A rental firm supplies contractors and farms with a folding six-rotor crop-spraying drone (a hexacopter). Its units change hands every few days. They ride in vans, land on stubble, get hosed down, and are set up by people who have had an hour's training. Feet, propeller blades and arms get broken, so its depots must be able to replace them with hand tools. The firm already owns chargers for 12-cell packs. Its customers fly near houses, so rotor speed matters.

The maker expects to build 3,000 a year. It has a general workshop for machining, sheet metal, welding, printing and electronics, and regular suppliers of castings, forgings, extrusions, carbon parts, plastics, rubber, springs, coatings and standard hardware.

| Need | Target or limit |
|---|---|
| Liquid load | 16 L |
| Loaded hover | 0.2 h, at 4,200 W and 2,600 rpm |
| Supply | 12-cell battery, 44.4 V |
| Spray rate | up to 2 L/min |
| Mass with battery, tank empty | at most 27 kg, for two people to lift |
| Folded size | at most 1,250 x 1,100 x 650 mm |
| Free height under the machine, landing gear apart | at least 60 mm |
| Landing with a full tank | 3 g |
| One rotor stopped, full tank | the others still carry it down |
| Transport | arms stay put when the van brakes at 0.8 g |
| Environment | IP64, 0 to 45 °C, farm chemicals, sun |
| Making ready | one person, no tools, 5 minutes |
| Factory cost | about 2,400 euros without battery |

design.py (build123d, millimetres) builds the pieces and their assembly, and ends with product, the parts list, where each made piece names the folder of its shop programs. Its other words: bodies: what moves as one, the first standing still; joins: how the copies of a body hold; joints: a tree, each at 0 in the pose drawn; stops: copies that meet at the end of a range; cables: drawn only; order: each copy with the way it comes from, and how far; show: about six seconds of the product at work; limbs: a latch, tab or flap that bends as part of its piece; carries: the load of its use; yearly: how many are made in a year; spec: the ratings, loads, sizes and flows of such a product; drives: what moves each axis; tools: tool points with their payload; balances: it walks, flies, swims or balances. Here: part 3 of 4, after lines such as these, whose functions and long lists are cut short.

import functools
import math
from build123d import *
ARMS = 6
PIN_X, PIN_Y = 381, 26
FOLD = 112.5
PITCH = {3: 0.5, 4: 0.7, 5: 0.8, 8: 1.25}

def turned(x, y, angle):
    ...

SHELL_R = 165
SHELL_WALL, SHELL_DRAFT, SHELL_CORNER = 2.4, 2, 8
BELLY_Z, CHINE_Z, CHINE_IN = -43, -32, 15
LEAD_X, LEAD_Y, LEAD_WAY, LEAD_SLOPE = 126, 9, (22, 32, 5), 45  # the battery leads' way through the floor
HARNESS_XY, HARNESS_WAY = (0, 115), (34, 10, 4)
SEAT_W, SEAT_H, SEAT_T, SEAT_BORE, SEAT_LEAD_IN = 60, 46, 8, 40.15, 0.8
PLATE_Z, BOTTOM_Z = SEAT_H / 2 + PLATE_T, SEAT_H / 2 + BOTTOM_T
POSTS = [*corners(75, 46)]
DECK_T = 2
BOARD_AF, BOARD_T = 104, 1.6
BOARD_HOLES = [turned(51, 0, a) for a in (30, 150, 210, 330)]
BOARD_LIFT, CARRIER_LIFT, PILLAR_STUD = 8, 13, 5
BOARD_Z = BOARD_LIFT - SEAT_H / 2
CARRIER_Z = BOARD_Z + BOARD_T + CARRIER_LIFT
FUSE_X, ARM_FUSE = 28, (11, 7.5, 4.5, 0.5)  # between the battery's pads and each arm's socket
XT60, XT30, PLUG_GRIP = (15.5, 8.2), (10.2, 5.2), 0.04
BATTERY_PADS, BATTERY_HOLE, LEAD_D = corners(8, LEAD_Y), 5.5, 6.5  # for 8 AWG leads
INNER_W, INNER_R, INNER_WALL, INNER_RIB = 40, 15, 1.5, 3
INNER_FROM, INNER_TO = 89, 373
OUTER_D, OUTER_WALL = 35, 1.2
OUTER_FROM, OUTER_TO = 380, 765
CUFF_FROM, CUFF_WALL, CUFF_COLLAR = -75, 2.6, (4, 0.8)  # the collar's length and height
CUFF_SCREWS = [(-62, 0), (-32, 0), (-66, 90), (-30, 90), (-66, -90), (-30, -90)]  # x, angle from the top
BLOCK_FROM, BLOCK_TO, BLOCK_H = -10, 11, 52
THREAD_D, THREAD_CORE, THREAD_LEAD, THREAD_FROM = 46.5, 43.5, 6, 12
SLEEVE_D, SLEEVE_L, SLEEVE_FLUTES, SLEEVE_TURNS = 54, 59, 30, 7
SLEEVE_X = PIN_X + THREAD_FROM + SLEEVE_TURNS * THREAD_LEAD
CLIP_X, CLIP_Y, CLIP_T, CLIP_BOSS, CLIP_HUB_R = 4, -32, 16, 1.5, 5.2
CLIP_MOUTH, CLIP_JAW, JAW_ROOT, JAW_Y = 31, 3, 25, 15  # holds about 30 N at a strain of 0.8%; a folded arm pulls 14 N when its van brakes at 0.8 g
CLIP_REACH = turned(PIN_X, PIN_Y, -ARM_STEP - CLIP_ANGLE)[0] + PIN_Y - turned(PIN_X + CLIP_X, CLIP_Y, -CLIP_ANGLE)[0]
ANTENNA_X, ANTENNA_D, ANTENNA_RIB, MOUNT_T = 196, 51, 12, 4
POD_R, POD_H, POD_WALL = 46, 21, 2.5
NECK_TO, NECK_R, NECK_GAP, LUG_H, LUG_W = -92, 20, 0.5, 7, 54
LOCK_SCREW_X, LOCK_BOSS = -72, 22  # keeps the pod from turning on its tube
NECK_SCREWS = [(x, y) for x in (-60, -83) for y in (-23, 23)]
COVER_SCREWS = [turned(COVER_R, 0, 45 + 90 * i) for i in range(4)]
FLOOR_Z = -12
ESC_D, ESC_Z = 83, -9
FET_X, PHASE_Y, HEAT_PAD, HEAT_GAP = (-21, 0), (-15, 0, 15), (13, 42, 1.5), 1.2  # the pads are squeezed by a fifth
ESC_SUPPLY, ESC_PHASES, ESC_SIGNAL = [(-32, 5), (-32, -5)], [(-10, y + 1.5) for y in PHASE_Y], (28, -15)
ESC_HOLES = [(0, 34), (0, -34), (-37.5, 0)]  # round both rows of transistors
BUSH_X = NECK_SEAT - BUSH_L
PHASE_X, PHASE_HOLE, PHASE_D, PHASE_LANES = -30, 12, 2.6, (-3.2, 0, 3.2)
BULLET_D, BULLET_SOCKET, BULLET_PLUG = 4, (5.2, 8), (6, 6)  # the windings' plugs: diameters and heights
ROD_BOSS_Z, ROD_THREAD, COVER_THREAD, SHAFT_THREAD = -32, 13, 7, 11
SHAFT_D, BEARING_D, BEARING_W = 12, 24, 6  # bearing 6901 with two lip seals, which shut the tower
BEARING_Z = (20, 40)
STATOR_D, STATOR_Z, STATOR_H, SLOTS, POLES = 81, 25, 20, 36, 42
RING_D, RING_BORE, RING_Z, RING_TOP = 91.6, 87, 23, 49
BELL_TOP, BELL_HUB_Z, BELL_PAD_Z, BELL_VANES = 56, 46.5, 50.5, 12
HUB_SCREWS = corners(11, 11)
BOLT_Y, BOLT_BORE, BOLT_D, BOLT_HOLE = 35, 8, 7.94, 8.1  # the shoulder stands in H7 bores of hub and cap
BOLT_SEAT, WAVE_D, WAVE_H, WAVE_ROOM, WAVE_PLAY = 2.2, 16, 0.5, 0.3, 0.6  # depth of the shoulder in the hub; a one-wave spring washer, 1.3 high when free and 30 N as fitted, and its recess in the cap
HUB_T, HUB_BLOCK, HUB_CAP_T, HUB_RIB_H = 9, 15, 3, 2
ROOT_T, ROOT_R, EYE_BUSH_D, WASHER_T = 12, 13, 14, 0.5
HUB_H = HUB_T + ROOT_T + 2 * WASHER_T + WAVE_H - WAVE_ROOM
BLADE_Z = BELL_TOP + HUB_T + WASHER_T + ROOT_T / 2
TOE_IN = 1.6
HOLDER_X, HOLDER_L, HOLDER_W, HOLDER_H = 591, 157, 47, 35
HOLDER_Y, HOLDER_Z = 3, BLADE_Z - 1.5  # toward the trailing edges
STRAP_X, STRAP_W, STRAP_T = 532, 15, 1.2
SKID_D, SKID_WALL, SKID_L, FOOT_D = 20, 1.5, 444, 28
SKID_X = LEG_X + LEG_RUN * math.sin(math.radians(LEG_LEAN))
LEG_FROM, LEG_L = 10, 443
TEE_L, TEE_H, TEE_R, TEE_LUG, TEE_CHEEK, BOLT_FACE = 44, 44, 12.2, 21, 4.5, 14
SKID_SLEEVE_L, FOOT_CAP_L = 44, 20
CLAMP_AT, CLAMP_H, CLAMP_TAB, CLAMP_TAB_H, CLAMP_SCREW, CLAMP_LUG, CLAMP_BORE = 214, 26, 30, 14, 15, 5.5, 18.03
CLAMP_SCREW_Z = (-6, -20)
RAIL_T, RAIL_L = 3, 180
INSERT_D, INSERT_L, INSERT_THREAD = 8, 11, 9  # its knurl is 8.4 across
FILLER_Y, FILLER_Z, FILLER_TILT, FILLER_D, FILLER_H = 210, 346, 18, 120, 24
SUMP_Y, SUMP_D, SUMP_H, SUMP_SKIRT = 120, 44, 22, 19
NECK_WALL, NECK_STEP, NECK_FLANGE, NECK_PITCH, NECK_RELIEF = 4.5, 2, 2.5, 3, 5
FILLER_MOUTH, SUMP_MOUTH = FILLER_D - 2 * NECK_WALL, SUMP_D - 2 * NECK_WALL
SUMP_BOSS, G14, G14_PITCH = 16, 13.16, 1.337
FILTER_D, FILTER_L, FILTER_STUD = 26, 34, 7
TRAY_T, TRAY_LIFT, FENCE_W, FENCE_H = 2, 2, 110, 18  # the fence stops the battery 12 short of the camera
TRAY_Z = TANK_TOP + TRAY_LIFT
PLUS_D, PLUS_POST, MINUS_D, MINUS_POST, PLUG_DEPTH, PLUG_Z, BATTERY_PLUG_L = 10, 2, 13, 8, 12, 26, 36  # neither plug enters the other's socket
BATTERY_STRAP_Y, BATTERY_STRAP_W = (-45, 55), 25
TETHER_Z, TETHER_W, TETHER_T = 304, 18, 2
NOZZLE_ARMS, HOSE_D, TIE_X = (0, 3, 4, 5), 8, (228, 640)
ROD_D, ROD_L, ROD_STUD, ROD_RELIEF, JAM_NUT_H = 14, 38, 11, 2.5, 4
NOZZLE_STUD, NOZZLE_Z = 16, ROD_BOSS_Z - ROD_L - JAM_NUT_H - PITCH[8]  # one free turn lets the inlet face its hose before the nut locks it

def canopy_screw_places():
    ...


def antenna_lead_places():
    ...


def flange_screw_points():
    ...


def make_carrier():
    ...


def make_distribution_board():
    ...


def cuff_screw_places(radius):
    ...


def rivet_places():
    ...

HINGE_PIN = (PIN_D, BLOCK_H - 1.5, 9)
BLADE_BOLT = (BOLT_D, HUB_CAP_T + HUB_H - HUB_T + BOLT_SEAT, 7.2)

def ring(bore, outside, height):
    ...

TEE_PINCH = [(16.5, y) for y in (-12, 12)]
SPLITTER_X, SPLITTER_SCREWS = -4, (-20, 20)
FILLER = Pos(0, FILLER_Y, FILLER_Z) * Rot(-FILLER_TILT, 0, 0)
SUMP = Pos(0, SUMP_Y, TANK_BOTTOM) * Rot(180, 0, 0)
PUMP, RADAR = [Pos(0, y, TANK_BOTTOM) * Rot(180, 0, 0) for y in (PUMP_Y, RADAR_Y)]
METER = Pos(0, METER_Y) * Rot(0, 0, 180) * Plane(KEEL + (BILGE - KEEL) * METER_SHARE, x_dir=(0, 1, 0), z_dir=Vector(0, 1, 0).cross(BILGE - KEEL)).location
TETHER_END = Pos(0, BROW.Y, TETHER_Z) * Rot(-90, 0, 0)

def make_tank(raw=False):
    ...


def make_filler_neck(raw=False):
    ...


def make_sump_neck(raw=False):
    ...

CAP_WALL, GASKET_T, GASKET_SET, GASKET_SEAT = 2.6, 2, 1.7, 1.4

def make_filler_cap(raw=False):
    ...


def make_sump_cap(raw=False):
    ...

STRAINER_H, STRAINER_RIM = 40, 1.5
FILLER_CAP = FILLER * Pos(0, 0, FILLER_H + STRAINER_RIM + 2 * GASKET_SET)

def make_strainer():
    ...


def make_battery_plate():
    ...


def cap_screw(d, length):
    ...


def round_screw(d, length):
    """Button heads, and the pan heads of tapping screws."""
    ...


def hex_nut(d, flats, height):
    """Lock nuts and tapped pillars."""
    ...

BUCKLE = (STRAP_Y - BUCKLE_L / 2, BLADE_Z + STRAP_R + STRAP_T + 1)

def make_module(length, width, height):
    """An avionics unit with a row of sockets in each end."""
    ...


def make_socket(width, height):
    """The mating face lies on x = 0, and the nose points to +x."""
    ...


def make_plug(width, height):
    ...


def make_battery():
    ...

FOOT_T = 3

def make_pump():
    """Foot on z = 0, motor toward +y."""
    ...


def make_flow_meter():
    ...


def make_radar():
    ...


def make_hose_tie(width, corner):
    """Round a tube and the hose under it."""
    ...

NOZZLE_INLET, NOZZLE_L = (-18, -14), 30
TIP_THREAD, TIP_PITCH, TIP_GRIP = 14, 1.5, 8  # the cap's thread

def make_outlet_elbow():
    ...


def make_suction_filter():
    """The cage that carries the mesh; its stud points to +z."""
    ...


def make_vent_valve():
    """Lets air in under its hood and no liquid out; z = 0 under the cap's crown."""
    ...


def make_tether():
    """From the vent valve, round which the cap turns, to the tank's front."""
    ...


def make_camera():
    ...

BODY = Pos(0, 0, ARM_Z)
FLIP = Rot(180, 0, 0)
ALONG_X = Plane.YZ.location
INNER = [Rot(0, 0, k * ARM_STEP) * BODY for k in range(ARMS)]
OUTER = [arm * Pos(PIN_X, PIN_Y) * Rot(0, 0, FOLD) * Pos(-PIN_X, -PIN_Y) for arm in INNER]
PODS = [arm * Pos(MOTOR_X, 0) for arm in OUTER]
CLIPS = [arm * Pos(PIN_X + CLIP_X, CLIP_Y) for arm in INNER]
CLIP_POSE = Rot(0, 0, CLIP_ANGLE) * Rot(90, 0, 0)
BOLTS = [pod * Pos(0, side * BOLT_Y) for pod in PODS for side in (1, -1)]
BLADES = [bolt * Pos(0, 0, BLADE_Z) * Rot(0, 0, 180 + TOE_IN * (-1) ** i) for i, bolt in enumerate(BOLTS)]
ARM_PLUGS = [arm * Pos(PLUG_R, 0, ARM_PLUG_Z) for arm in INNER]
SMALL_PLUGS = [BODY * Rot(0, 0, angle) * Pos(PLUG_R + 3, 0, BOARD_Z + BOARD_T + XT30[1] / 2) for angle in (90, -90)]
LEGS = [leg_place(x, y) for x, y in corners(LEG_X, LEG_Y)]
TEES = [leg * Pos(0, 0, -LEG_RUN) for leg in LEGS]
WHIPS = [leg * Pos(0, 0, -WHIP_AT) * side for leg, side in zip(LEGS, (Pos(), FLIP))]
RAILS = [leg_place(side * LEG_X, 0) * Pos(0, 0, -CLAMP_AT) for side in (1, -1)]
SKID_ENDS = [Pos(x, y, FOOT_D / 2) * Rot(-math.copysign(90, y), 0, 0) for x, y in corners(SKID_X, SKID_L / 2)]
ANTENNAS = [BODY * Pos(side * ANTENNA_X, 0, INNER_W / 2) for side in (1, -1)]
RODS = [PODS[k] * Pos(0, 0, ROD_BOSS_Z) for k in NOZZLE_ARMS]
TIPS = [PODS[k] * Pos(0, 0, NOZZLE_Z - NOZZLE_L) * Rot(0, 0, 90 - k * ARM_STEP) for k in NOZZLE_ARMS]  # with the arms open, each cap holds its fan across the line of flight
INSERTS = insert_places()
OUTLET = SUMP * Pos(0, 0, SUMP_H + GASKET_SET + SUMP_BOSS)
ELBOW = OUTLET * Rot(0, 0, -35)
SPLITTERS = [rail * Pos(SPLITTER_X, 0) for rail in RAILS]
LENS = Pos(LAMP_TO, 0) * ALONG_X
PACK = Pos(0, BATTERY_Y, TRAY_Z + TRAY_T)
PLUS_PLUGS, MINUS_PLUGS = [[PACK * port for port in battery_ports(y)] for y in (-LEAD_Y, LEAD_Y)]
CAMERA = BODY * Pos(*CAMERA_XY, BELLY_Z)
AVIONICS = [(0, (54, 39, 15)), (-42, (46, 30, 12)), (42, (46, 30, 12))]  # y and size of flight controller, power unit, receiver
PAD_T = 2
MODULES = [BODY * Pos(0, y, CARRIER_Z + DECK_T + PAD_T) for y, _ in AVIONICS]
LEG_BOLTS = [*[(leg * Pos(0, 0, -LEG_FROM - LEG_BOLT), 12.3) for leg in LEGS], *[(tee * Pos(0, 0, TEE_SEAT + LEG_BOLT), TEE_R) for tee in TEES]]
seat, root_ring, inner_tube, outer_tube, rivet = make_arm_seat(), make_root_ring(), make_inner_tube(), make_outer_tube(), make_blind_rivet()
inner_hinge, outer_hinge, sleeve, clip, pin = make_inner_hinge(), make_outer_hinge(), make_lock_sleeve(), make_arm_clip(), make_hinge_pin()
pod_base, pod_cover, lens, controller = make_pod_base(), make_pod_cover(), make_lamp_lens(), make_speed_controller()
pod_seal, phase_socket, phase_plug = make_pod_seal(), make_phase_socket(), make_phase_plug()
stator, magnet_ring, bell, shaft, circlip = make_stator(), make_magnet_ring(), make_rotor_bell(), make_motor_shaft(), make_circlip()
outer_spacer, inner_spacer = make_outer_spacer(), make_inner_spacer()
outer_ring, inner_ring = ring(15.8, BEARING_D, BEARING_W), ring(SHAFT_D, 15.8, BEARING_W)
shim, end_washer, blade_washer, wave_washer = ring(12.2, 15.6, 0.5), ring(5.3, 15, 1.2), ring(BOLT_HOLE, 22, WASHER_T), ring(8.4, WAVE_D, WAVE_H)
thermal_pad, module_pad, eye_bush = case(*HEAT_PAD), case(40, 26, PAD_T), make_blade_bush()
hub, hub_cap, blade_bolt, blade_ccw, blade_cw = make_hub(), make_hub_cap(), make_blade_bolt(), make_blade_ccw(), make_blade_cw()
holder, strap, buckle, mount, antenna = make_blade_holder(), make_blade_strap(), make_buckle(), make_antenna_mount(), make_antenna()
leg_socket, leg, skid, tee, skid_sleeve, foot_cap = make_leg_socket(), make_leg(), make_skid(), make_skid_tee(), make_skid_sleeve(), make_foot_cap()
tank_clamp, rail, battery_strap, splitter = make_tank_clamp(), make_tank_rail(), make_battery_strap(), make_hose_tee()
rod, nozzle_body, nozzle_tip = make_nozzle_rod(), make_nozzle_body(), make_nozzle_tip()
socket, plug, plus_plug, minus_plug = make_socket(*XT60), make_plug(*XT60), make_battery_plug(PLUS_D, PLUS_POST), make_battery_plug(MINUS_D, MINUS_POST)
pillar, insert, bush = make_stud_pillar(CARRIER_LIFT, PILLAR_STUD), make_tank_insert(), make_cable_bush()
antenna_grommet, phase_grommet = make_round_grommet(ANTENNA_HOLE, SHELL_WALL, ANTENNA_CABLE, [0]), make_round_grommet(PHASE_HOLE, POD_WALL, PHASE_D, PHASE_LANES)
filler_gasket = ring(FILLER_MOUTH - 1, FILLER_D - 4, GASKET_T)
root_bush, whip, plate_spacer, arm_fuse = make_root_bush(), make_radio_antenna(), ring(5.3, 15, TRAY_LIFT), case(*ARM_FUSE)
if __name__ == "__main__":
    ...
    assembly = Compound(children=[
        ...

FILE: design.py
        *[BODY * Pos(x, y, -SEAT_H / 2) * hex_nut(3, 5.5, SEAT_H) for x, y in POSTS],  # Deck post
        *[BODY * Pos(x, y, -BOTTOM_Z) * FLIP * cap_screw(3, 12) for x, y in POSTS],  # Post screw
        *[BODY * Pos(x, y, PLATE_Z + DECK_T) * cap_screw(3, 12) for x, y in POSTS],  # Deck screw
        BODY * Pos(0, 0, BOARD_Z) * make_distribution_board(),  # Distribution board-1
        *[BODY * Pos(x, y, -SEAT_H / 2) * hex_nut(3, 5, BOARD_LIFT) for x, y in BOARD_HOLES],  # Board pillar
        *[BODY * Pos(x, y, -BOTTOM_Z) * FLIP * round_screw(3, 8) for x, y in BOARD_HOLES],  # Pillar screw
        *[BODY * Pos(x, y, BOARD_Z + BOARD_T) * pillar for x, y in BOARD_HOLES],  # Carrier pillar
        BODY * Pos(0, 0, CARRIER_Z) * make_carrier(),  # Avionics carrier-1
        *[BODY * Pos(x, y, CARRIER_Z + DECK_T) * round_screw(3, 6) for x, y in BOARD_HOLES],  # Carrier screw
        *[arm * Pos(FUSE_X, 0, BOARD_Z + BOARD_T) * arm_fuse for arm in INNER],  # Arm fuse
        *[place * socket for place in ARM_PLUGS],  # Arm socket
        *[place * plug for place in ARM_PLUGS],  # Arm plug
        *[place * make_socket(*XT30) for place in SMALL_PLUGS],  # Accessory socket
        *[place * make_plug(*XT30) for place in SMALL_PLUGS],  # Accessory plug
        *[place * Pos(0, 0, -PAD_T) * module_pad for place in MODULES],  # Foam tape
        MODULES[0] * make_module(*AVIONICS[0][1]),  # Flight controller-1
        MODULES[1] * make_module(*AVIONICS[1][1]),  # Power unit-1
        MODULES[2] * make_module(*AVIONICS[2][1]),  # Receiver-1
        CAMERA * make_camera(),  # Camera-1
        *[CAMERA * Pos(x, 0, SHELL_WALL) * round_screw(3, 6) for x in (-8, 8)],  # Camera screw
        *[place * mount for place in ANTENNAS],  # Antenna mount
        *[place * Pos(0, 0, MOUNT_T) * antenna for place in ANTENNAS],  # Satellite antenna

        *[arm * Pos(INNER_FROM, 0) * inner_tube for arm in INNER],  # Inner tube
        *[arm * Pos(SHELL_R, 0) * ALONG_X * root_ring for arm in INNER],  # Root ring
        *[arm * Pos(INNER_FROM, 0) * ALONG_X * root_bush for arm in INNER],  # Root bush
        *[arm * Pos(PIN_X, 0) * inner_hinge for arm in INNER],  # Inner hinge
        *[arm * Pos(PIN_X, 0) * place * round_screw(3, 6) for arm in INNER for place in cuff_screw_places(INNER_W / 2 + CUFF_WALL)],  # Cuff screw
        *[arm * Pos(PIN_X, PIN_Y, BLOCK_H / 2) * pin for arm in INNER],  # Hinge pin
        *[arm * Pos(PIN_X, PIN_Y, -BLOCK_H / 2) * FLIP * hex_nut(5, 8, 6.2) for arm in INNER],  # Hinge nut
        *[place * CLIP_POSE * clip for place in CLIPS],  # Arm clip
        *[place * Pos(0, 0, BLOCK_H / 2 + CLIP_BOSS) * cap_screw(3, 60) for place in CLIPS],  # Clip screw
        *[place * Pos(0, 0, -BLOCK_H / 2 - CLIP_BOSS) * FLIP * hex_nut(3, 5.5, 4) for place in CLIPS],  # Clip nut
        *[arm * Pos(PIN_X, 0) * outer_hinge for arm in OUTER],  # Outer hinge
        *[arm * Pos(OUTER_FROM, 0) * outer_tube for arm in OUTER],  # Outer tube
        *[arm * Pos(PIN_X, 0) * place * rivet for arm in OUTER for place in rivet_places()],  # Tube rivet
        *[arm * Pos(SLEEVE_X, 0) * ALONG_X * sleeve for arm in OUTER],  # Lock sleeve

        *[pod * pod_base for pod in PODS],  # Pod base
        *[pod * pod_cover for pod in PODS],  # Pod cover
        *[pod * side * pod_seal for pod in PODS for side in (Pos(), FLIP)],  # Pod seal
        *[pod * Pos(x, y, LUG_H) * cap_screw(3, 14) for pod in PODS for x, y in NECK_SCREWS],  # Pod clamp screw
        *[pod * Pos(x, y, FLOOR_Z - POD_WALL) * FLIP * cap_screw(3, 20) for pod in PODS for x, y in COVER_SCREWS],  # Pod cover screw
        *[pod * Pos(LOCK_SCREW_X, 0, -LOCK_BOSS) * FLIP * round_screw(3, 6) for pod in PODS],  # Pod lock screw
        *[pod * Pos(BUSH_X, 0) * ALONG_X * bush for pod in PODS],  # Cable bush
        *[pod * Pos(PHASE_X, 0, POD_H) * phase_grommet for pod in PODS],  # Phase grommet
        *[pod * LENS * lens for pod in PODS],  # Lamp lens
        *[pod * Pos(x, 0, ESC_Z - HEAT_GAP) * thermal_pad for pod in PODS for x in FET_X],  # Thermal pad
        *[pod * Pos(0, 0, ESC_Z) * controller for pod in PODS],  # Speed controller
        *[pod * Pos(x, y, ESC_Z + BOARD_T) * round_screw(3, 6) for pod in PODS for x, y in ESC_HOLES],  # Controller screw
        *[pod * Pos(x, y, ESC_Z + BOARD_T) * phase_socket for pod in PODS for x, y in ESC_PHASES],  # Phase socket
        *[pod * Pos(x, y, ESC_Z + BOARD_T + BULLET_SOCKET[1]) * phase_plug for pod in PODS for x, y in ESC_PHASES],  # Phase plug
        *[pod * Pos(0, 0, STATOR_Z) * stator for pod in PODS],  # Motor stator
        *[pod * Pos(0, 0, z) * outer_ring for pod in PODS for z in BEARING_Z],  # Bearing outer ring
        *[pod * Pos(0, 0, z) * inner_ring for pod in PODS for z in BEARING_Z],  # Bearing inner ring
        *[pod * Pos(0, 0, BEARING_Z[0] + BEARING_W) * outer_spacer for pod in PODS],  # Outer spacer
        *[pod * Pos(0, 0, BEARING_Z[0] + BEARING_W) * inner_spacer for pod in PODS],  # Inner spacer
        *[pod * Pos(0, 0, BEARING_Z[1] + BEARING_W) * circlip for pod in PODS],  # Circlip
        *[pod * Pos(0, 0, BEARING_Z[1] + BEARING_W) * shim for pod in PODS],  # Shim
        *[pod * Pos(0, 0, BELL_TOP) * bell for pod in PODS],  # Rotor bell
        *[pod * Pos(0, 0, RING_Z) * magnet_ring for pod in PODS],  # Motor rotor
        *[pod * Pos(0, 0, BELL_TOP) * shaft for pod in PODS],  # Motor shaft
        *[pod * Pos(0, 0, BEARING_Z[0]) * FLIP * end_washer for pod in PODS],  # Shaft washer
        *[pod * Pos(0, 0, BEARING_Z[0] - 1.2) * FLIP * round_screw(5, 10) for pod in PODS],  # Shaft screw

        *[pod * Pos(0, 0, BELL_TOP) * hub for pod in PODS],  # Propeller hub
        *[pod * Pos(0, 0, BELL_TOP + HUB_H) * hub_cap for pod in PODS],  # Hub cap
        *[pod * Pos(x, y, BELL_TOP + HUB_H + HUB_CAP_T) * cap_screw(3, 30) for pod in PODS for x, y in HUB_SCREWS],  # Hub screw
        *[place * Pos(0, 0, BELL_TOP + HUB_H + HUB_CAP_T) * blade_bolt for place in BOLTS],  # Blade bolt
        *[place * Pos(0, 0, z) * blade_washer for place in BOLTS for z in (BELL_TOP + HUB_T, BLADE_Z + ROOT_T / 2)],  # Friction washer
        *[place * Pos(0, 0, BLADE_Z + ROOT_T / 2 + WASHER_T) * wave_washer for place in BOLTS],  # Wave washer
        *[place * Pos(0, 0, -ROOT_T / 2) * eye_bush for place in BLADES],  # Blade bush
        *[place * blade_ccw for i, place in enumerate(BLADES) if i // 2 % 2 == 0],  # Propeller blade CCW
        *[place * blade_cw for i, place in enumerate(BLADES) if i // 2 % 2 == 1],  # Propeller blade CW
        *[arm * Pos(HOLDER_X, HOLDER_Y * (-1) ** k, HOLDER_Z) * Rot(0, 0, 180 * k) * ALONG_X * holder for k, arm in enumerate(OUTER)],  # Foam holder
        *[arm * Pos(STRAP_X, 0) * strap for arm in OUTER],  # Strap
        *[arm * Pos(STRAP_X, *BUCKLE) * buckle for arm in OUTER],  # Buckle

        *[place * leg_socket for place in LEGS],  # Leg socket
        *[BODY * Pos(x, y, -SEAT_H / 2) * cap_screw(4, 10) for x, y in flange_screw_points()],  # Leg socket screw
        *[place * Pos(0, 0, -LEG_FROM - LEG_L) * leg for place in LEGS],  # Leg
        *[place * whip for place in WHIPS],  # Radio antenna
        *[place * tee for place in TEES],  # Skid tee
        *[place * Rot(90, 0, 0) * Pos(0, 0, r) * cap_screw(3, 30) for place, r in LEG_BOLTS],  # Leg bolt
        *[place * Rot(-90, 0, 0) * Pos(0, 0, r) * hex_nut(3, 5.5, 4) for place, r in LEG_BOLTS],  # Leg nut
        *[place * Pos(x, y, TEE_CHEEK) * cap_screw(3, 14) for place in TEES for x, y in TEE_PINCH],  # Tee screw
        *[place * Pos(x, y, -TEE_CHEEK) * FLIP * hex_nut(3, 5.5, 4) for place in TEES for x, y in TEE_PINCH],  # Tee nut
        *[Pos(side * SKID_X, 0, FOOT_D / 2) * skid for side in (1, -1)],  # Skid
        *[place * Pos(0, 0, -FOOT_CAP_L - SKID_SLEEVE_L) * skid_sleeve for place in SKID_ENDS],  # Skid sleeve
        *[place * foot_cap for place in SKID_ENDS[:2]],  # Front foot cap
        *[place * foot_cap for place in SKID_ENDS[2:]],  # Rear foot cap

        *[place * Pos(0, 0, -CLAMP_AT) * tank_clamp for place in LEGS],  # Tank clamp
        *[place * Pos(CLAMP_SCREW, 0.1 - CLAMP_LUG, z - CLAMP_AT) * Rot(90, 0, 0) * cap_screw(3, 12) for place in LEGS for z in CLAMP_SCREW_Z],  # Tank clamp screw
        *[place * rail for place in RAILS],  # Tank rail
        make_tank(),  # Tank-1
        FILLER * make_filler_neck(),  # Filler neck-1
        SUMP * make_sump_neck(),  # Sump neck-1
        *[place * insert for place in INSERTS],  # Tank insert
        *[place * Pos(0, 0, RAIL_T + CLAMP_TAB_H) * cap_screw(5, 25) for place in INSERTS[4:8]],  # Tank screw
        FILLER * Pos(0, 0, FILLER_H + GASKET_SET) * make_strainer(),  # Strainer-1
        *[FILLER * Pos(0, 0, FILLER_H + z) * filler_gasket for z in (0, GASKET_SET + STRAINER_RIM)],  # Filler gasket
        FILLER_CAP * make_filler_cap(),  # Filler cap-1
        FILLER_CAP * make_vent_valve(),  # Vent valve-1
        make_tether(),  # Cap tether-1
        TETHER_END * Pos(0, 0, TETHER_T) * round_screw(5, 10),  # Tether screw-1
        SUMP * Pos(0, 0, SUMP_H) * ring(SUMP_MOUTH - 3, SUMP_D - 4, GASKET_T),  # Sump gasket-1
        OUTLET * Pos(0, 0, -SUMP_BOSS) * make_sump_cap(),  # Sump cap-1
        OUTLET * Pos(0, 0, -SUMP_BOSS) * make_suction_filter(),  # Suction filter-1
        ELBOW * make_outlet_elbow(),  # Outlet elbow-1
        PUMP * make_pump(),  # Pump-1
        METER * make_flow_meter(),  # Flow meter-1
        RADAR * make_radar(),  # Terrain radar-1
        *[place * Pos(0, 0, FOOT_T) * round_screw(5, 10) for place in INSERTS[8:-1]],  # Unit screw
        *[place * splitter for place in SPLITTERS],  # Hose splitter
        *[place * Pos(0, y, RAIL_T) * round_screw(3, 8) for place in SPLITTERS for y in SPLITTER_SCREWS],  # Splitter screw
        *[INNER[k] * Pos(TIE_X[0], 0) * make_hose_tie(INNER_W, INNER_R) for k in NOZZLE_ARMS],  # Inner hose tie
        *[OUTER[k] * Pos(TIE_X[1], 0) * make_hose_tie(OUTER_D, 0) for k in NOZZLE_ARMS],  # Outer hose tie
        *[place * rod for place in RODS],  # Nozzle rod
        *[place * Pos(0, 0, -ROD_L) * FLIP * hex_nut(8, 13, JAM_NUT_H) for place in RODS],  # Nozzle nut
        *[PODS[k] * Pos(0, 0, NOZZLE_Z) * nozzle_body for k in NOZZLE_ARMS],  # Nozzle body
        *[place * nozzle_tip for place in TIPS],  # Nozzle tip
        Pos(0, 0, TRAY_Z) * make_battery_plate(),  # Battery plate-1
        *[place * plate_spacer for place in INSERTS[:4]],  # Plate spacer
        *[place * Pos(0, 0, TRAY_LIFT + TRAY_T) * round_screw(5, 12) for place in INSERTS[:4]],  # Battery plate screw
        PACK * make_battery(),  # Battery-1
        *[Pos(0, y, TRAY_Z) * battery_strap for y in BATTERY_STRAP_Y],  # Battery strap
        *[place * plus_plug for place in PLUS_PLUGS],  # Battery plug
        *[place * minus_plug for place in MINUS_PLUGS],  # Battery minus plug
    ])


# ---------------------------------------------------------------- product

def spot(place, x=0.0, y=0.0, z=0.0):
    return [round(v, 3) for v in (place * Pos(x, y, z)).position]


def way(place, x, y, z):
    return [round(v, 6) for v in ((place * Pos(x, y, z)).position - place.position).normalized()]


def copies(piece, count, k=0):
    """The k-th set of count copies."""
    return [f"{piece}-{k * count + i + 1}" for i in range(count)]


def of(k, *pieces):
    return [f"{piece}-{k + 1}" for piece in pieces]


def blades(k):
    return copies("Propeller blade CW" if k % 2 else "Propeller blade CCW", 2, k // 2)


def thread(d, start, end, male=False, pitch=None):
    return {"male": male, "d": d, "pitch": pitch or PITCH[d], "from": list(start), "to": list(end)}


def made(name, material, finish, **more):
    return {name: {"folder": name.lower().replace(" ", "_"), "material": material, "finish": finish, **more}}


def unit(name, bought, finish, grams, **more):
    return {name: {"bought": bought, "finish": finish, "grams": grams, **more}}


ALU, DIE_CAST, NYLON, LAMINATE, STAINLESS, EPDM = "aluminium 6061-T6", "aluminium A380", "PA6-GF30", "phenolic laminate", "stainless steel 304", "rubber EPDM"
PLATE_ALU, SHEET_ALU = "aluminium 7075-T6", "aluminium 5052-H32"
BLACK, ANODISED, PAINTED, CARBON = "#1c1c1e plastic", "#1d1d20 anodised", "black paint", "#222325 plastic"
MOTOR = "frameless outrunner motor 8120, 100 rpm/V, 36 slots 42 poles, sensorless, 44.4 V 2700 W"

# Each machine screw and blade bolt that has no lock nut goes in with thread locker.
SCREWS = {
    "Canopy screw": "TAPPING 2.2x8", "Shell screw": "TAPPING 2.9x13", "Lower seat screw": "ISO4762 M4x12", "Upper seat screw": "ISO4762 M4x10", "Seat clamp screw": "ISO4762 M4x25",
    "Post screw": "ISO4762 M3x12", "Deck screw": "ISO4762 M3x12", "Pillar screw": "ISO7380 M3x8", "Carrier screw": "ISO7380 M3x6", "Camera screw": "ISO7380 M3x6",
    "Root screw": "ISO7380 M3x8", "Cuff screw": "ISO7380 M3x6", "Hinge nut": "ISO7040 M5", "Clip screw": "ISO4762 M3x60", "Clip nut": "ISO10511 M3", "Pod clamp screw": "ISO4762 M3x14",
    "Pod cover screw": "ISO4762 M3x20", "Pod lock screw": "ISO7380 M3x6", "Controller screw": "ISO7380 M3x6", "Shaft screw": "ISO7380 M5x10", "Hub screw": "ISO4762 M3x30", "Leg socket screw": "ISO4762 M4x10",
    "Leg bolt": "ISO4762 M3x30", "Leg nut": "ISO10511 M3", "Tee screw": "ISO4762 M3x14", "Tee nut": "ISO10511 M3", "Tank clamp screw": "ISO4762 M3x12", "Tank screw": "ISO4762 M5x25",
    "Unit screw": "ISO7380 M5x10", "Tether screw": "ISO7380 M5x10", "Nozzle nut": "ISO4035 M8", "Splitter screw": "ISO7380 M3x8", "Battery plate screw": "ISO7380 M5x12",
    "Short top screw": "ISO7380 M3x16", "Long top screw": "ISO7380 M3x20",
}
PIECES = {
    **made("Canopy", "ASA", "#0a8cc0 plastic"), **made("Lower shell", "ASA", BLACK), **made("Antenna mount", "ASA", BLACK),
    **made("Top plate", PLATE_ALU, ANODISED), **made("Bottom plate", PLATE_ALU, ANODISED), **made("Deck", LAMINATE, CARBON),
    **made("Avionics carrier", LAMINATE, CARBON), **made("Battery plate", SHEET_ALU, ANODISED), **made("Tank rail", SHEET_ALU, ANODISED),
    **made("Distribution board", "FR4", "black plastic"), **made("Speed controller", "FR4", "green plastic"),
    **made("Arm seat", DIE_CAST, PAINTED), **made("Inner tube", ALU, ANODISED), **made("Outer tube", ALU, ANODISED),
    **made("Root ring", EPDM, "black rubber"), **made("Root bush", EPDM, "black rubber"),
    **made("Inner hinge", NYLON, BLACK), **made("Outer hinge", NYLON, BLACK), **made("Lock sleeve", NYLON, BLACK), **made("Arm clip", NYLON, BLACK),
    **made("Hinge pin", STAINLESS, "stainless steel", threads=[thread(5, (0, 0, -HINGE_PIN[1]), (0, 0, -sum(HINGE_PIN[1:])), True)]),
    **made("Blade bolt", STAINLESS, "stainless steel", threads=[thread(5, (0, 0, -BLADE_BOLT[1]), (0, 0, -sum(BLADE_BOLT[1:])), True)]),
    **made("Pod base", DIE_CAST, PAINTED), **made("Rotor bell", DIE_CAST, PAINTED), **made("Lamp lens", "PC", "white plastic"), **made("Cable bush", EPDM, "black rubber"),
    **made("Pod cover", DIE_CAST, PAINTED, threads=[thread(8, (0, 0, ROD_BOSS_Z), (0, 0, ROD_BOSS_Z + ROD_THREAD))]),
    **made("Motor shaft", "stainless steel 303", "stainless steel"), **made("Outer spacer", ALU, "aluminium"), **made("Inner spacer", ALU, "aluminium"),
    **made("Propeller hub", ALU, ANODISED, threads=[thread(5, (0, y, 0), (0, y, HUB_T - BOLT_SEAT)) for y in (BOLT_Y, -BOLT_Y)]), **made("Hub cap", ALU, ANODISED),
    **made("Propeller blade CCW", NYLON, "#38383c plastic"), **made("Propeller blade CW", NYLON, "#38383c plastic"), **made("Foam holder", "foam", "#302d2f foam"),
    **made("Leg socket", DIE_CAST, PAINTED), **made("Leg", PLATE_ALU, ANODISED), **made("Skid", ALU, ANODISED), **made("Skid tee", NYLON, BLACK),
    **made("Skid sleeve", EPDM, "black rubber"), **made("Tank clamp", DIE_CAST, PAINTED),
    **made("Front foot cap", EPDM, "black rubber", folder="foot_cap"), **made("Rear foot cap", EPDM, "#d8402c rubber", folder="foot_cap"),
    **made("Tank", "HDPE", "white plastic"),
    **made("Filler neck", "HDPE", "white plastic", threads=[thread(FILLER_D, (0, 0, NECK_FLANGE + NECK_RELIEF), (0, 0, FILLER_H), True, NECK_PITCH)]),
    **made("Sump neck", "HDPE", "white plastic", threads=[thread(SUMP_D, (0, 0, NECK_FLANGE + NECK_RELIEF), (0, 0, SUMP_H), True, NECK_PITCH)]),
    **made("Filler cap", "PP", BLACK, threads=[thread(FILLER_D, (0, 0, 0), (0, 0, -FILLER_H), pitch=NECK_PITCH)]), **made("Strainer", "PP", "white plastic"),
    **made("Sump cap", "PP", "white plastic", threads=[thread(SUMP_D, (0, 0, 0), (0, 0, -SUMP_SKIRT), pitch=NECK_PITCH), thread(G14, (0, 0, 0), (0, 0, SUMP_BOSS), pitch=G14_PITCH)]),
    **made("Nozzle rod", ALU, ANODISED, threads=[thread(8, (0, 0, ROD_RELIEF), (0, 0, ROD_STUD), True)]),
    **{name: {"bought": size, "material": STAINLESS, "finish": "stainless steel"} for name, size in SCREWS.items()},
    "Bearing outer ring": {"bought": "BEARING 6901"}, "Bearing inner ring": {"bought": "BEARING 6901"},
    **unit("Motor stator", MOTOR, "copper", 370), **unit("Motor rotor", MOTOR, "stainless steel", 205),
    **unit("Circlip", "internal circlip DIN 472 24 x 1.2", "stainless steel", 1.4, material=STAINLESS, flexible=True),
    **unit("Shim", "shim washer 12 x 15.6 x 0.5, stainless", "stainless steel", 0.2, material=STAINLESS),
    **unit("Tube rivet", "countersunk blind rivet ISO 15984 3.2 x 8, stainless", "stainless steel", 0.5, material=STAINLESS, set=True),
    **unit("Shaft washer", "large washer ISO 7093 M5, stainless", "stainless steel", 1.5, material=STAINLESS),
    **unit("Friction washer", "PTFE washer 8.1 x 22 x 0.5", "white plastic", 0.4, material="PTFE"),
    **unit("Wave washer", "curved spring washer 8.4 x 16 x 0.3, 1.3 high, 38 N/mm", "stainless steel", 0.35, material="stainless spring steel 301"),
    **unit("Blade bush", "sintered bronze bush ISO 2795 8 x 14 x 12", "brass", 8, material="sintered bronze"),
    **unit("Thermal pad", "thermal pad 1.5 mm, 3 W/mK", "grey rubber", 2.5, material="silicone"),
    **unit("Pod seal", "closed-cell EPDM foam tape 2.5 x 1.5, self-adhesive", "black foam", 0.1, material="foam"),
    **unit("Phase socket", "gold bullet socket 4 mm for boards, 70 A", "brass", 0.8), **unit("Phase plug", "angled gold bullet plug 4 mm with sleeve, 70 A", BLACK, 1.5),
    **{name: part for side in ("Front", "Rear", "Side") for name, part in unit(f"{side} seam seal", "closed-cell EPDM sponge cord 1 x 1.5, self-adhesive", "black foam", 0.1, material="foam").items()},
    **unit("Lead grommet", "split rubber cable entry 22 x 32 with two slanting ways of 6.5", "black rubber", 3, material=EPDM),
    **unit("Harness grommet", "split rubber cable entry 34 x 10 with seven ways", "black rubber", 1.6, material=EPDM),
    **unit("Breather", "self-adhesive vent 20 x 12 of water-repellent polyester mesh, 250 rayl, IP64", "black fabric", 0.1, material="PET"),
    **unit("Antenna grommet", "slit rubber grommet 10 for a 3 mm cable", "black rubber", 0.4, material=EPDM),
    **unit("Phase grommet", "rubber grommet 12 with three ways of 2.6", "black rubber", 0.6, material=EPDM),
    **unit("Foam tape", "double-sided damping foam tape 2 mm", "grey foam", 0.5, material="foam"),
    **unit("Deck post", "hexagon pillar M3 x 46, aluminium", ANODISED, 2.5, material=ALU, threads=[thread(3, (0, 0, 0), (0, 0, SEAT_H))]),
    **unit("Board pillar", "hexagon pillar M3 x 8, stainless", "stainless steel", 0.9, material=STAINLESS, threads=[thread(3, (0, 0, 0), (0, 0, BOARD_LIFT))]),
    **unit("Carrier pillar", "hexagon pillar with stud M3 x 13, stainless", "stainless steel", 2.3, material=STAINLESS,
           threads=[thread(3, (0, 0, 0), (0, 0, -PILLAR_STUD), True), thread(3, (0, 0, CARRIER_LIFT), (0, 0, CARRIER_LIFT - 7))]),
    **unit("Arm fuse", "surface-mount fuse 80 A, 75 V DC", "white plastic", 1.5),
    **unit("Arm socket", "XT60PW board socket 60 A", "#e8b416 plastic", 6), **unit("Arm plug", "XT60 plug 60 A", "#e8b416 plastic", 5),
    **unit("Accessory socket", "XT30PW board socket 30 A", "#e8b416 plastic", 2), **unit("Accessory plug", "XT30 plug 30 A", "#e8b416 plastic", 2),
    **unit("Flight controller", "flight controller with gyroscopes, accelerometers and barometer, 5 V 3 W", "dark grey paint", 60),
    **unit("Power unit", "power module 12S to 5 V 3 A, with fuse", BLACK, 35), **unit("Receiver", "radio receiver 2.4 GHz, 5 V 1 W", BLACK, 20),
    **unit("Satellite antenna", "RTK GNSS antenna with receiver, one of a heading pair, 5 V 0.5 W", BLACK, 40),
    **unit("Radio antenna", "whip antenna 2.4 GHz with a screw clip for an 18 mm tube", BLACK, 22),
    **unit("Camera", "sealed camera 5 V 1.5 W", BLACK, 35, threads=[thread(3, (x, 0, 0), (x, 0, -6)) for x in (-8, 8)]),
    **unit("Terrain radar", "terrain radar 24 GHz, 5 V 1.5 W", BLACK, 80),
    **unit("Battery", "lithium polymer battery 12S 44.4 V 22 Ah with protection board, fuse, switch and thermistor", BLACK, 6100),
    **unit("Battery plug", "AS150 anti-spark plug 150 A, male housing", "#d8402c plastic", 12), **unit("Battery minus plug", "AS150 plug 150 A, female housing", BLACK, 12),
    **unit("Battery strap", "hook-and-loop strap 25 mm", "black fabric", 15, material="fabric"),
    **unit("Strap", "elastic webbing strap 15 mm with wire buckle", "black fabric", 5, material="fabric"), **unit("Buckle", "elastic webbing strap 15 mm with wire buckle", "stainless steel", 1, material=STAINLESS),
    **unit("Tank insert", "blind heat-set insert M5 x 11, knurled and barbed, brass", "brass", 3.2, material="brass C360", threads=[thread(5, (0, 0, 0), (0, 0, -INSERT_THREAD))]),
    **unit("Filler gasket", "flat gasket 110 x 116 x 2", "black rubber", 5, material=EPDM), **unit("Sump gasket", "flat gasket 32 x 40 x 2", "black rubber", 2, material=EPDM),
    **unit("Vent valve", "snap-in duckbill vent valve with hood for a 12 mm hole, EPDM, opens inward at 5 mbar", "black rubber", 4, material=EPDM),
    **unit("Cap tether", "rubber tether strap 18 x 2 with two eyes", "black rubber", 6, material=EPDM), **unit("Plate spacer", "spacer washer 5.3 x 15 x 2, aluminium", "aluminium", 0.8, material=ALU),
    **unit("Suction filter", "suction strainer G1/4, 100 mesh stainless", "white plastic", 9, material="PP", threads=[thread(G14, (0, 0, 0), (0, 0, FILTER_STUD), True, G14_PITCH)]),
    **unit("Outlet elbow", "push-in elbow G1/4 to 12 mm", BLACK, 25, threads=[thread(G14, (0, 0, 0), (0, 0, -8), True, G14_PITCH)]),
    **unit("Pump", "brushless diaphragm pump with driver, 44.4 V 60 W, 5 L/min", BLACK, 390), **unit("Flow meter", "turbine flow meter with outlet tee, 5 V", BLACK, 45),
    **unit("Hose splitter", "push-in Y fitting 8 mm", BLACK, 15, threads=[thread(3, (0, y, 0), (0, y, -6)) for y in SPLITTER_SCREWS]),
    **unit("Inner hose tie", "cable tie 3.6 x 200", BLACK, 0.7, material="PA6", flexible=True), **unit("Outer hose tie", "cable tie 3.6 x 150", BLACK, 0.6, material="PA6", flexible=True),
    **unit("Nozzle body", "flat fan nozzle 110-015 with screw cap and anti-drip valve", BLACK, 25,
           threads=[thread(8, (0, 0, 0), (0, 0, NOZZLE_STUD), True), thread(TIP_THREAD, (0, 0, -NOZZLE_L), (0, 0, -NOZZLE_L - TIP_GRIP), True, TIP_PITCH)]),
    **unit("Nozzle tip", "flat fan nozzle 110-015 with screw cap and anti-drip valve", "#1fa06a plastic", 6, threads=[thread(TIP_THREAD, (0, 0, 0), (0, 0, -TIP_GRIP - 1), pitch=TIP_PITCH)]),
}

Z_UP, Z_DOWN = [0, 0, 1], [0, 0, -1]
FOOT_CAPS = [*copies("Front foot cap", 2), *copies("Rear foot cap", 2)]
GROMMETS = [*copies("Lead grommet", 2), "Harness grommet-1"]
SEAM_SEALS = ["Front seam seal-1", "Rear seam seal-1", *copies("Side seam seal", 4)]
STRAIGHT = (-90 - TOE_IN, 90 + TOE_IN)
SLEEVE_LOCK = -360 * SLEEVE_TURNS
HOLDER_OFF, JAW_BEND, CLIP_STOW, CLIP_OVER, BLADE_SWING, FOLD_ASIDE = 190, 3.5, -140, 36, 198, -30
STRAP_OFF, STRAP_TURN = STRAP_X - STRAP_W / 2 - (PIN_X + THREAD_FROM + SLEEVE_L), 90
ALL_OPEN = {f"fold {k + 1}": -FOLD for k in range(ARMS)}
bodies, joints, joins, stops, limbs, drives = {"frame": ["Bottom plate-1"]}, [], [], [], [], []

for k, (inner, outer, pod) in enumerate(zip(INNER, OUTER, PODS)):
    n, before, beside = k + 1, (k - 1) % ARMS + 1, (k + 1) % ARMS + 1
    nozzle = of(NOZZLE_ARMS.index(k), "Nozzle rod", "Nozzle nut", "Nozzle body", "Nozzle tip", "Outer hose tie") if k in NOZZLE_ARMS else []
    bodies[f"arm {n}"] = [*of(k, "Outer hinge", "Outer tube", "Cable bush", "Phase grommet", "Pod base", "Pod cover", "Pod lock screw", "Lamp lens", "Speed controller", "Motor stator", "Outer spacer", "Circlip"), *nozzle,
                          *copies("Tube rivet", 2, k), *copies("Pod clamp screw", 4, k), *copies("Pod cover screw", 4, k), *copies("Controller screw", 3, k),
                          *copies("Pod seal", 2, k), *copies("Phase socket", 3, k), *copies("Phase plug", 3, k), *copies("Thermal pad", 2, k), *copies("Bearing outer ring", 2, k)]
    bodies[f"rotor {n}"] = [*of(k, "Rotor bell", "Motor rotor", "Motor shaft", "Inner spacer", "Shim", "Shaft washer", "Shaft screw", "Propeller hub", "Hub cap"),
                            *copies("Bearing inner ring", 2, k), *copies("Hub screw", 4, k), *copies("Blade bolt", 2, k), *copies("Friction washer", 4, k), *copies("Wave washer", 2, k)]
    bodies.update({f"sleeve {n}": of(k, "Lock sleeve"), f"clip {n}": of(k, "Arm clip"), f"holder {n}": of(k, "Foam holder"), f"strap {n}": of(k, "Strap", "Buckle")})
    unfolded = {f"blade {n}{side}": angle for side, angle in zip("ab", STRAIGHT)}
    unstrapped = {**ALL_OPEN, f"lock {n}": SLEEVE_LOCK, f"clip {n}": CLIP_STOW, f"strap {n}.slide": STRAP_OFF}
    parked = {**unstrapped, f"strap {n}.turn": STRAP_TURN}
    freed = {**parked, f"holder {n}": HOLDER_OFF}
    joints += [
        {"name": f"fold {n}", "type": "hinge", "on": "frame", "moves": f"arm {n}", "at": spot(inner, PIN_X, PIN_Y), "axis": Z_UP, "range": [-FOLD, 0],
         "after": {f"fold {before}": FOLD_ASIDE, **{f"{jaw} jaw {m}": JAW_BEND for jaw in ("upper", "lower") for m in (n, beside)}}},
        {"name": f"lock {n}", "type": "screw", "on": f"arm {n}", "moves": f"sleeve {n}", "at": spot(outer, SLEEVE_X), "axis": way(outer, 1, 0, 0), "pitch": THREAD_LEAD,
         "range": [SLEEVE_LOCK, 0], "after": ALL_OPEN, "comes_out": True},
        # The lock nut pinches the hinge's ears on the clip and sets its friction
        {"name": f"clip {n}", "type": "hinge", "on": "frame", "moves": f"clip {n}", "at": spot(CLIPS[k]), "axis": Z_UP, "range": [CLIP_STOW, CLIP_OVER], "after": ALL_OPEN},
        {"name": f"rotor {n}", "type": "hinge", "on": f"arm {n}", "moves": f"rotor {n}", "at": spot(pod, z=STATOR_Z), "axis": Z_UP, "after": {**freed, **unfolded}},
        {"name": f"holder {n}", "type": "slide", "on": f"arm {n}", "moves": f"holder {n}", "at": spot(outer, HOLDER_X, 0, BLADE_Z), "axis": way(outer, -1, 0, 0), "range": [0, HOLDER_OFF],
         "after": parked, "comes_out": True, "holds_by": [f"Foam holder-{n}", blades(k)[0]]},
        {"name": f"strap {n}", "type": "turn-slide", "on": f"arm {n}", "moves": f"strap {n}", "at": spot(outer, STRAP_X), "axis": way(outer, -1, 0, 0), "range": {"slide": [0, STRAP_OFF]},
         "after": unstrapped, "holds_by": of(k, "Strap", "Outer tube")},
    ]
    for i, (name, angle) in enumerate(unfolded.items()):
        bodies[name] = [blades(k)[i], *of(2 * k + i, "Blade bush")]
        joins.append([*bodies[name], "overmould"])
        joints.append({"name": name, "type": "hinge", "on": f"rotor {n}", "moves": name, "at": spot(BOLTS[2 * k + i], z=BLADE_Z), "axis": Z_UP, "range": sorted([0, math.copysign(BLADE_SWING, angle)]),
                       "after": freed, "holds_by": [copies("Friction washer", 2, 2 * k + i)[0], blades(k)[i]]})
    for name, side in (("upper jaw", 1), ("lower jaw", -1)):
        limbs.append({"name": f"{name} {n}", "of": f"Arm clip-{n}", "box": [[CLIP_REACH - JAW_ROOT, min(side * (JAW_Y - 1), side * 26), -CLIP_T], [CLIP_REACH + 24, max(side * (JAW_Y - 1), side * 26), CLIP_T]],
                      "at": spot(CLIPS[k] * CLIP_POSE, CLIP_REACH - JAW_ROOT, side * (JAW_Y + CLIP_JAW / 2)), "axis": way(CLIPS[k] * CLIP_POSE, 0, 0, side), "range": [0, JAW_BEND]})
    stops += [{"joint": f"fold {n}", "at": at, "between": of(k, "Outer hinge", "Inner hinge")} for at in (-FOLD, 0)]
    stops.append({"joint": f"lock {n}", "at": SLEEVE_LOCK, "between": of(k, "Lock sleeve", "Inner hinge")})
    drives.append({"joint": f"rotor {n}", "by": of(k, "Motor stator", "Motor rotor"), "rated": 3.8, "peak": 5.8, "speed": 24000})
    joins += [[*of(k, "Inner tube", "Inner hinge"), "glue"], [*of(k, "Outer tube", "Outer hinge"), "glue"], *[[name, f"Outer tube-{n}", "stake"] for name in copies("Tube rivet", 2, k)],
              *[[pad, f"Pod cover-{n}", "glue"] for pad in (*copies("Thermal pad", 2, k), *copies("Pod seal", 2, k))],
              *[[name, f"Speed controller-{n}", "solder"] for name in copies("Phase socket", 3, k)], *[[*of(3 * k + i, "Phase plug", "Phase socket"), "press"] for i in range(3)],
              [*of(k, "Motor stator", "Pod base"), "glue"], *[[*of(k, "Lamp lens", half), "glue"] for half in ("Pod base", "Pod cover")], [*of(k, "Cable bush", "Outer tube"), "press"], [*of(k, "Phase grommet", "Pod base"), "snap"],
              [*of(k, "Motor shaft", "Rotor bell"), "press"], [*of(k, "Motor rotor", "Rotor bell"), "press"], [f"Arm socket-{n}", "Distribution board-1", "solder"], [f"Arm fuse-{n}", "Distribution board-1", "solder"], [*of(k, "Arm plug", "Arm socket"), "press"],
              *[[*of(k, rubber, "Inner tube"), "press"] for rubber in ("Root ring", "Root bush")], *[[f"Inner tube-{n}", seat_copy, "clamp"] for seat_copy in copies("Arm seat", 2, k)]]

for i in range(4):
    skid_copy = "Skid-1" if i in (0, 3) else "Skid-2"
    joins += [[f"Skid tee-{i + 1}", skid_copy, "clamp"], [f"Skid sleeve-{i + 1}", skid_copy, "press"], [FOOT_CAPS[i], skid_copy, "press"], [*of(i, "Tank clamp", "Leg"), "clamp"],
              *[[f"{half} hose tie-{i + 1}", f"{half} tube-{NOZZLE_ARMS[i] + 1}", "tie"] for half in ("Inner", "Outer")]]
for i, module in enumerate(("Flight controller-1", "Power unit-1", "Receiver-1")):
    joins += [[f"Foam tape-{i + 1}", other, "glue"] for other in (module, "Avionics carrier-1")]
for i in range(2):
    joins += [[f"Accessory socket-{i + 1}", "Distribution board-1", "solder"], [*of(i, "Accessory plug", "Accessory socket"), "press"], [*of(i, "Radio antenna", "Leg"), "clamp"]]
    joins += [[plug_copy, "Battery-1", "press"] for plug_copy in of(i, "Battery plug", "Battery minus plug")]
    joins += [[f"Antenna mount-{i + 1}", other, "glue"] for other in (f"Inner tube-{3 * i + 1}", f"Satellite antenna-{i + 1}")]  # bonding tape
joins += [[neck, "Tank-1", "weld"] for neck in ("Filler neck-1", "Sump neck-1")]
joins.append(["Vent valve-1", "Filler cap-1", "snap"])
joins += [[band, "Battery-1", "tie"] for band in copies("Battery strap", 2)]  # shut by hook and loop
joins += [[grommet, "Lower shell-1", "snap"] for grommet in (*GROMMETS, *copies("Antenna grommet", 2))]
joins += [[other, "Lower shell-1", "glue"] for other in (*SEAM_SEALS, "Breather-1", "Bottom plate-1")]
joins += [[insert_copy, "Tank-1", "press"] for insert_copy in copies("Tank insert", len(INSERTS))]


def put(what, direction, travel=40, **more):
    return {"put": [what] if isinstance(what, str) else what, "from": direction, "travel": travel, **more}


def group(name, first, *steps):
    return {"group": name, "steps": [{"put": [first] if isinstance(first, str) else first}, *steps]}


def inner_arm_steps(k):
    n, arm = k + 1, INNER[k]
    return [group(f"inner arm {n}", f"Inner tube-{n}", put(f"Inner hinge-{n}", way(arm, 1, 0, 0), 70),
                  *[put(screw, way(arm * place, 0, 0, 1), 20) for screw, place in zip(copies("Cuff screw", len(CUFF_SCREWS), k), cuff_screw_places(0))],
                  *[put(name, way(arm, -1, 0, 0), 90) for name in (f"Root ring-{n}", *copies("Arm seat", 2, k)[::-1])], put(f"Root screw-{n}", Z_UP, 20)),
            put(f"@inner arm {n}", Z_UP, 60), put(copies("Lower seat screw", 4, k), Z_DOWN),  # the tube holds its seats in line while they are screwed down
            put(f"Arm clip-{n}", way(arm, 0, -1, 0)), put(f"Clip screw-{n}", Z_UP, 70), put(f"Clip nut-{n}", Z_DOWN, 20)]


def outer_arm_steps(k):
    n, arm = k + 1, OUTER[k]
    out, washers = way(arm, 1, 0, 0), copies("Friction washer", 4, k)
    bearings = [of(2 * k + i, "Bearing outer ring", "Bearing inner ring") for i in range(2)]
    nozzle = []
    if k in NOZZLE_ARMS:
        rod, nut, *sprayer = of(NOZZLE_ARMS.index(k), "Nozzle rod", "Nozzle nut", "Nozzle body", "Nozzle tip")
        nozzle = [put(rod, Z_DOWN), group(f"nozzle {n}", sprayer, put(nut, Z_UP)), put(f"@nozzle {n}", Z_DOWN)]
    return [group(f"bell {n}", f"Rotor bell-{n}", put(f"Motor shaft-{n}", Z_UP, 45), put(f"Motor rotor-{n}", Z_DOWN), put(f"Shim-{n}", Z_DOWN)),
            group(f"motor {n}", f"Pod base-{n}", put(f"Phase grommet-{n}", Z_UP), put(bearings[0], Z_UP), put(of(k, "Outer spacer", "Inner spacer"), Z_UP), put(bearings[1], Z_UP), put(f"Circlip-{n}", Z_UP), put(f"Motor stator-{n}", Z_UP),
                  put(f"@bell {n}", Z_UP), put(f"Shaft washer-{n}", Z_DOWN), put(f"Shaft screw-{n}", Z_DOWN)),
            group(f"board {n}", f"Speed controller-{n}", put(copies("Phase socket", 3, k), Z_UP)),  # the supply leads are soldered on here too
            group(f"controller {n}", f"Pod cover-{n}", put([*copies("Thermal pad", 2, k), *copies("Pod seal", 2, k)], Z_UP), put(f"@board {n}", Z_UP), put(copies("Controller screw", 3, k), Z_UP),
                  put(copies("Phase plug", 3, k), Z_UP)),
            *[group(blade.lower(), bush, put(blade, Z_UP)) for bush, blade in zip(copies("Blade bush", 2, k), blades(k))],
            group(f"propeller {n}", f"Propeller hub-{n}", put(washers[::2], Z_UP), *[put(f"@{blade.lower()}", Z_UP) for blade in blades(k)[::1 if k % 2 else -1]], put(washers[1::2], Z_UP),
                  put(copies("Wave washer", 2, k), Z_UP), put(f"Hub cap-{n}", Z_UP), put(copies("Blade bolt", 2, k), Z_UP)),
            group(f"outer arm {n}", f"Outer hinge-{n}", put(f"Outer tube-{n}", out, 80), put(copies("Tube rivet", 2, k), way(arm, 0, 1, 0), 20),
                  {"put": [f"Lock sleeve-{n}"], "path": [[v * 12 for v in out], [v * 340 for v in out]], "lead": THREAD_LEAD, "at": spot(arm, SLEEVE_X)}, put(f"Cable bush-{n}", out, 20),
                  put(f"@motor {n}", Z_UP), put(f"@controller {n}", Z_DOWN), put(copies("Pod cover screw", 4, k), Z_DOWN), put(copies("Pod clamp screw", 4, k), Z_UP),
                  put(f"Pod lock screw-{n}", Z_DOWN), put(f"Lamp lens-{n}", out, 15), *nozzle, put(f"@propeller {n}", Z_UP), put(copies("Hub screw", 4, k), Z_UP), put(f"Foam holder-{n}", way(arm, -1, 0, 0), HOLDER_OFF),
                  {"put": of(k, "Strap", "Buckle"), "in_place": "tied"}),
            put(f"@outer arm {n}", way(INNER[k], 0, 1, 0), 80, turn={"at": spot(INNER[k], PIN_X, PIN_Y), "axis": Z_UP, "angle": 90 - FOLD}),
            put(f"Hinge pin-{n}", Z_UP, 70), put(f"Hinge nut-{n}", Z_DOWN, 20)]


def gear_steps(side, legs):
    up, down, inward = [way(LEGS[legs[0]], *v) for v in ((0, 0, 1), (0, 0, -1), (-1, 0, 0))]
    skid_steps, steps = [], []
    for i, end in zip(legs, ([0, 1, 0], [0, -1, 0])):
        skid_steps += [put(f"Skid tee-{i + 1}", end, 190), put(copies("Tee screw", 2, i), up), put(copies("Tee nut", 2, i), down),
                       put(f"Skid sleeve-{i + 1}", end, 80), put(FOOT_CAPS[i], end)]
        steps += [put(f"Leg-{i + 1}", down), put(f"Leg bolt-{i + 1}", way(LEGS[i], 0, -1, 0)), put(f"Leg nut-{i + 1}", way(LEGS[i], 0, 1, 0), 10),
                  *[put(f"Radio antenna-{i + 1}", down, 410)] * (i < len(WHIPS)), put(f"Tank clamp-{i + 1}", down, 260), put(copies("Tank clamp screw", 2, i), way(LEGS[i], 0, -1, 0), 20)]
    steps += [group(f"skid {side}", f"Skid-{side}", *skid_steps), put(f"@skid {side}", down)]
    for i in legs:
        steps += [put(f"Leg bolt-{i + 5}", way(LEGS[i], 0, -1, 0)), put(f"Leg nut-{i + 5}", way(LEGS[i], 0, 1, 0), 10)]
    return [*steps, group(f"rail {side}", f"Tank rail-{side}", put(f"Hose splitter-{side}", down), put(copies("Splitter screw", 2, side - 1), up)),
            {"put": [f"@rail {side}"], "path": [[30 * v for v in up], [30 * v for v in inward], [0, 350, 0]]}]


order = [
    {"put": ["Bottom plate-1"]}, *[step for k in range(ARMS) for step in inner_arm_steps(k)], put(copies("Deck post", 4), Z_UP, 60), put(copies("Post screw", 4), Z_DOWN),
    put(copies("Board pillar", 4), Z_UP), put(copies("Pillar screw", 4), Z_DOWN),
    group("distributor", "Distribution board-1", put([*copies("Arm fuse", ARMS), *copies("Arm socket", ARMS), *copies("Accessory socket", 2)], Z_UP)), put("@distributor", Z_UP, 60), put(copies("Carrier pillar", 4), Z_UP),
    group("belly", "Lower shell-1", put(GROMMETS, Z_DOWN, 15), *[put(f"Antenna grommet-{i + 1}", way(place, 0, 0, 1), 15) for i, place in enumerate(antenna_lead_places())],
          put("Breather-1", Z_UP), put("Camera-1", Z_DOWN), put(copies("Camera screw", 2), Z_UP)), put("@belly", Z_DOWN, 60), put(copies("Shell screw", 4), Z_UP),
    put(copies("Leg socket", 4), Z_DOWN), put(copies("Leg socket screw", 16), Z_UP), *gear_steps(1, (0, 3)), *gear_steps(2, (1, 2)),
    group("sump", "Sump cap-1", put("Suction filter-1", Z_UP)),
    group("tank", "Tank-1", *[put(name, way(place, 0, 0, 1), 20) for name, place in zip(copies("Tank insert", len(INSERTS)), INSERTS)],
          put("Filler neck-1", way(FILLER, 0, 0, 1)), put("Sump neck-1", Z_DOWN),
          put("Sump gasket-1", Z_DOWN), put("@sump", Z_DOWN), put("Outlet elbow-1", Z_DOWN), put(["Pump-1", "Terrain radar-1"], Z_DOWN), put("Flow meter-1", way(METER, 0, 0, 1)),
          *[put(name, way(place, 0, 0, 1)) for name, place in zip(copies("Unit screw", 8), INSERTS[8:])], put(copies("Plate spacer", 4), Z_UP), put("Battery plate-1", Z_UP), put(copies("Battery plate screw", 4), Z_UP),
          *[put(name, way(FILLER, 0, 0, 1), 55) for name in ("Filler gasket-1", "Strainer-1", "Filler gasket-2", "Filler cap-1", "Cap tether-1", "Vent valve-1")], put("Tether screw-1", [0, 1, 0], 20)),
    {"put": ["@tank"], "path": [[0, 0, 3], [0, 380, 0]]}, *[put(f"Tank screw-{i + 1}", way(leg_top, 0, 0, -1), 30) for i, leg_top in enumerate(LEGS)],
    *[step for k in range(ARMS) for step in outer_arm_steps(k)],
    *[put(f"Root bush-{k + 1}", way(INNER[k], -1, 0, 0), 12) for k in range(ARMS)],  # laid round the leads once these are through the arm
    *[put(f"Arm plug-{k + 1}", way(INNER[k], 1, 0, 0), 12) for k in range(ARMS)], *[put(f"Accessory plug-{i + 1}", way(place, 1, 0, 0), 12) for i, place in enumerate(SMALL_PLUGS)],
    put("Avionics carrier-1", Z_UP), put(copies("Carrier screw", 4), Z_UP), put(copies("Foam tape", 3), Z_UP), put(["Flight controller-1", "Power unit-1", "Receiver-1"], Z_UP),
    put("Top plate-1", Z_UP), put([*copies("Upper seat screw", 12), *copies("Seat clamp screw", 12)], Z_UP), put("Deck-1", Z_UP), put(copies("Deck screw", 4), Z_UP),
    put(SEAM_SEALS, Z_UP), put("Canopy-1", Z_UP, 100), put([*copies("Short top screw", 2), *copies("Long top screw", 4)], Z_UP),
    *[put(f"Canopy screw-{i + 1}", way(place, 0, 0, 1), 15) for i, place in enumerate(canopy_screw_places())],
    put(copies("Antenna mount", 2), Z_UP), put(copies("Satellite antenna", 2), Z_UP), {"put": [*copies("Inner hose tie", 4), *copies("Outer hose tie", 4)], "in_place": "tied"},
    put("Battery-1", [0, -1, 0], 280), {"put": copies("Battery strap", 2), "in_place": "threaded"},
    *[put(of(i, "Battery plug", "Battery minus plug"), way(place, 0, 0, 1), 15) for i, place in enumerate(PLUS_PLUGS)],
]


# ---------------------------------------------------------------- cables and hoses

def along(place, *points, body="frame"):
    """Each point: where the cable passes, and its heading there."""
    return [[body, spot(place, *at), way(place, *heading)] for at, heading in points]


def on_side(side, *points):
    return [((side * x, y, z), (side * u, v, w)) for (x, y, z), (u, v, w) in points]


def cable(d, finish, *runs):
    cables.append({"d": d, "finish": finish, "through": [point for run in runs for point in run]})


X, Y, Z, BACK_X, BACK_Y, BACK_Z = (1, 0, 0), (0, 1, 0), (0, 0, 1), (-1, 0, 0), (0, -1, 0), (0, 0, -1)
RED, DARK, GREY, HOSE = "#d8402c rubber", "black rubber", "grey rubber", "clear"
FLOOR = Pos()
PORT_X, PORT_Z = AVIONICS[0][1][0] / 2 - 4, CARRIER_Z + DECK_T + PAD_T + 7
MODULE_PORT_X = AVIONICS[1][1][0] / 2 - 4


def from_controller(side, y):
    return along(BODY, *on_side(side, ((PORT_X, y, PORT_Z), X), ((PORT_X + 6, y, PORT_Z), X)))


def through_hinge(k, z):
    """Folded, the leads take the long way round the pin; the spare length slides back into the tubes."""
    return [*along(INNER[k], ((300, 0, z), X), ((PIN_X - 8, 0, z), X)), *along(OUTER[k], ((PIN_X + 8, 0, z), X), ((480, 0, z), X), body=f"arm {k + 1}")]


def twisted(k, r, lay=100):
    """One lead of the pair in an inner tube."""
    return along(INNER[k], *[((150 + lay * i / 4, *turned(r, 0, 90 * i)), (lay, *turned(0, 2 * math.pi * r, 90 * i))) for i in range(6)])


def through_floor(x):
    return along(BODY, ((x, HARNESS_XY[1], -21), BACK_Z), ((x, HARNESS_XY[1], BELLY_Z - 2), BACK_Z))


def to_floor(side, port, lane, x):
    return [*from_controller(side, port), *along(BODY, *on_side(side, ((lane, 30, 17), Y), ((x + 10, 80, 14), (-0.5, 1, 0)))), *through_floor(side * x)]


def round_tank(side, y):
    return along(FLOOR, *on_side(side, ((45, y + 10, 398), (1, 0, -0.3)), ((150, y, 340), (1, 0, -1.4)), ((178, y, 255), BACK_Z), ((138, y, 160), (-1, 0, -1))))


# Rails: VBAT, 44.4 V (50.4 V full) from the 12S 22 Ah battery through two pairs of AS150 plugs and 8 AWG leads to the distribution board: 107 A in a loaded hover.
#   The flight controller holds the sum of the throttles to 300 A, the rating of plugs and board, which gives twice the loaded weight in thrust; only single rotors reach their peak, to steer.
#   5 V 3 A from the power unit (XT30, 5 A fuse) to the flight controller, which feeds receiver, antennas, camera, radar and flow meter.
#   12 V 1 A and 3.3 V on each speed controller, from its own converters, for gate drivers, processor and lamp.
# Rotors 1 to 6: a speed controller each (40 A in the windings for 3.8 N m, 61 A peak for 5.8 N m, 60 A at most from the supply), fed by an 80 A fuse on the board, an XT60 plug and two 12 AWG leads, with a throttle lead from the flight controller and
#   three plugged phase leads to the stator. Its shunt holds these limits and trips a blocked rotor at 90 A, and its thermistor guards the bridge. Commutation is sensorless: there is no brake or encoder.
# Pump: its own driver, 1.4 A from VBAT (XT30, 5 A fuse) by a two-core cable, and a speed lead from the flight controller.
# Sensors: antennas, camera, radar, flow meter and receiver each have one cable, with supply and data, to a socket of the flight controller.
#   The heading comes from the two satellite antennas, 392 apart, and needs no compass. The receiver has a coax to each radio antenna.
# Stop: the disarm switch of the radio or the loss of a throttle signal turns the bridges off; pulling the battery plugs cuts all drives.
cables = []

for (x, y), plug_place in zip(BATTERY_PADS, [*MINUS_PLUGS, *reversed(PLUS_PLUGS)]):
    arm = INNER[0 if x > 0 else 3]
    entry = arm * Pos(LEAD_X, math.copysign(y, x * y), BELLY_Z + SHELL_WALL / 2) * Rot(0, -LEAD_SLOPE, 0)
    cable(LEAD_D, RED if y < 0 else DARK, along(plug_place, ((0, 0, BATTERY_PLUG_L), Z)), along(BODY, ((math.copysign(140, x), y, -74), Z)), along(entry, ((0, 0, -5), Z), ((0, 0, 5), Z)),
          along(BODY, *on_side(math.copysign(1, x), ((107, y, -32), BACK_X), ((36, y, -37), BACK_X), ((abs(x), y, BOARD_Z), Z))))
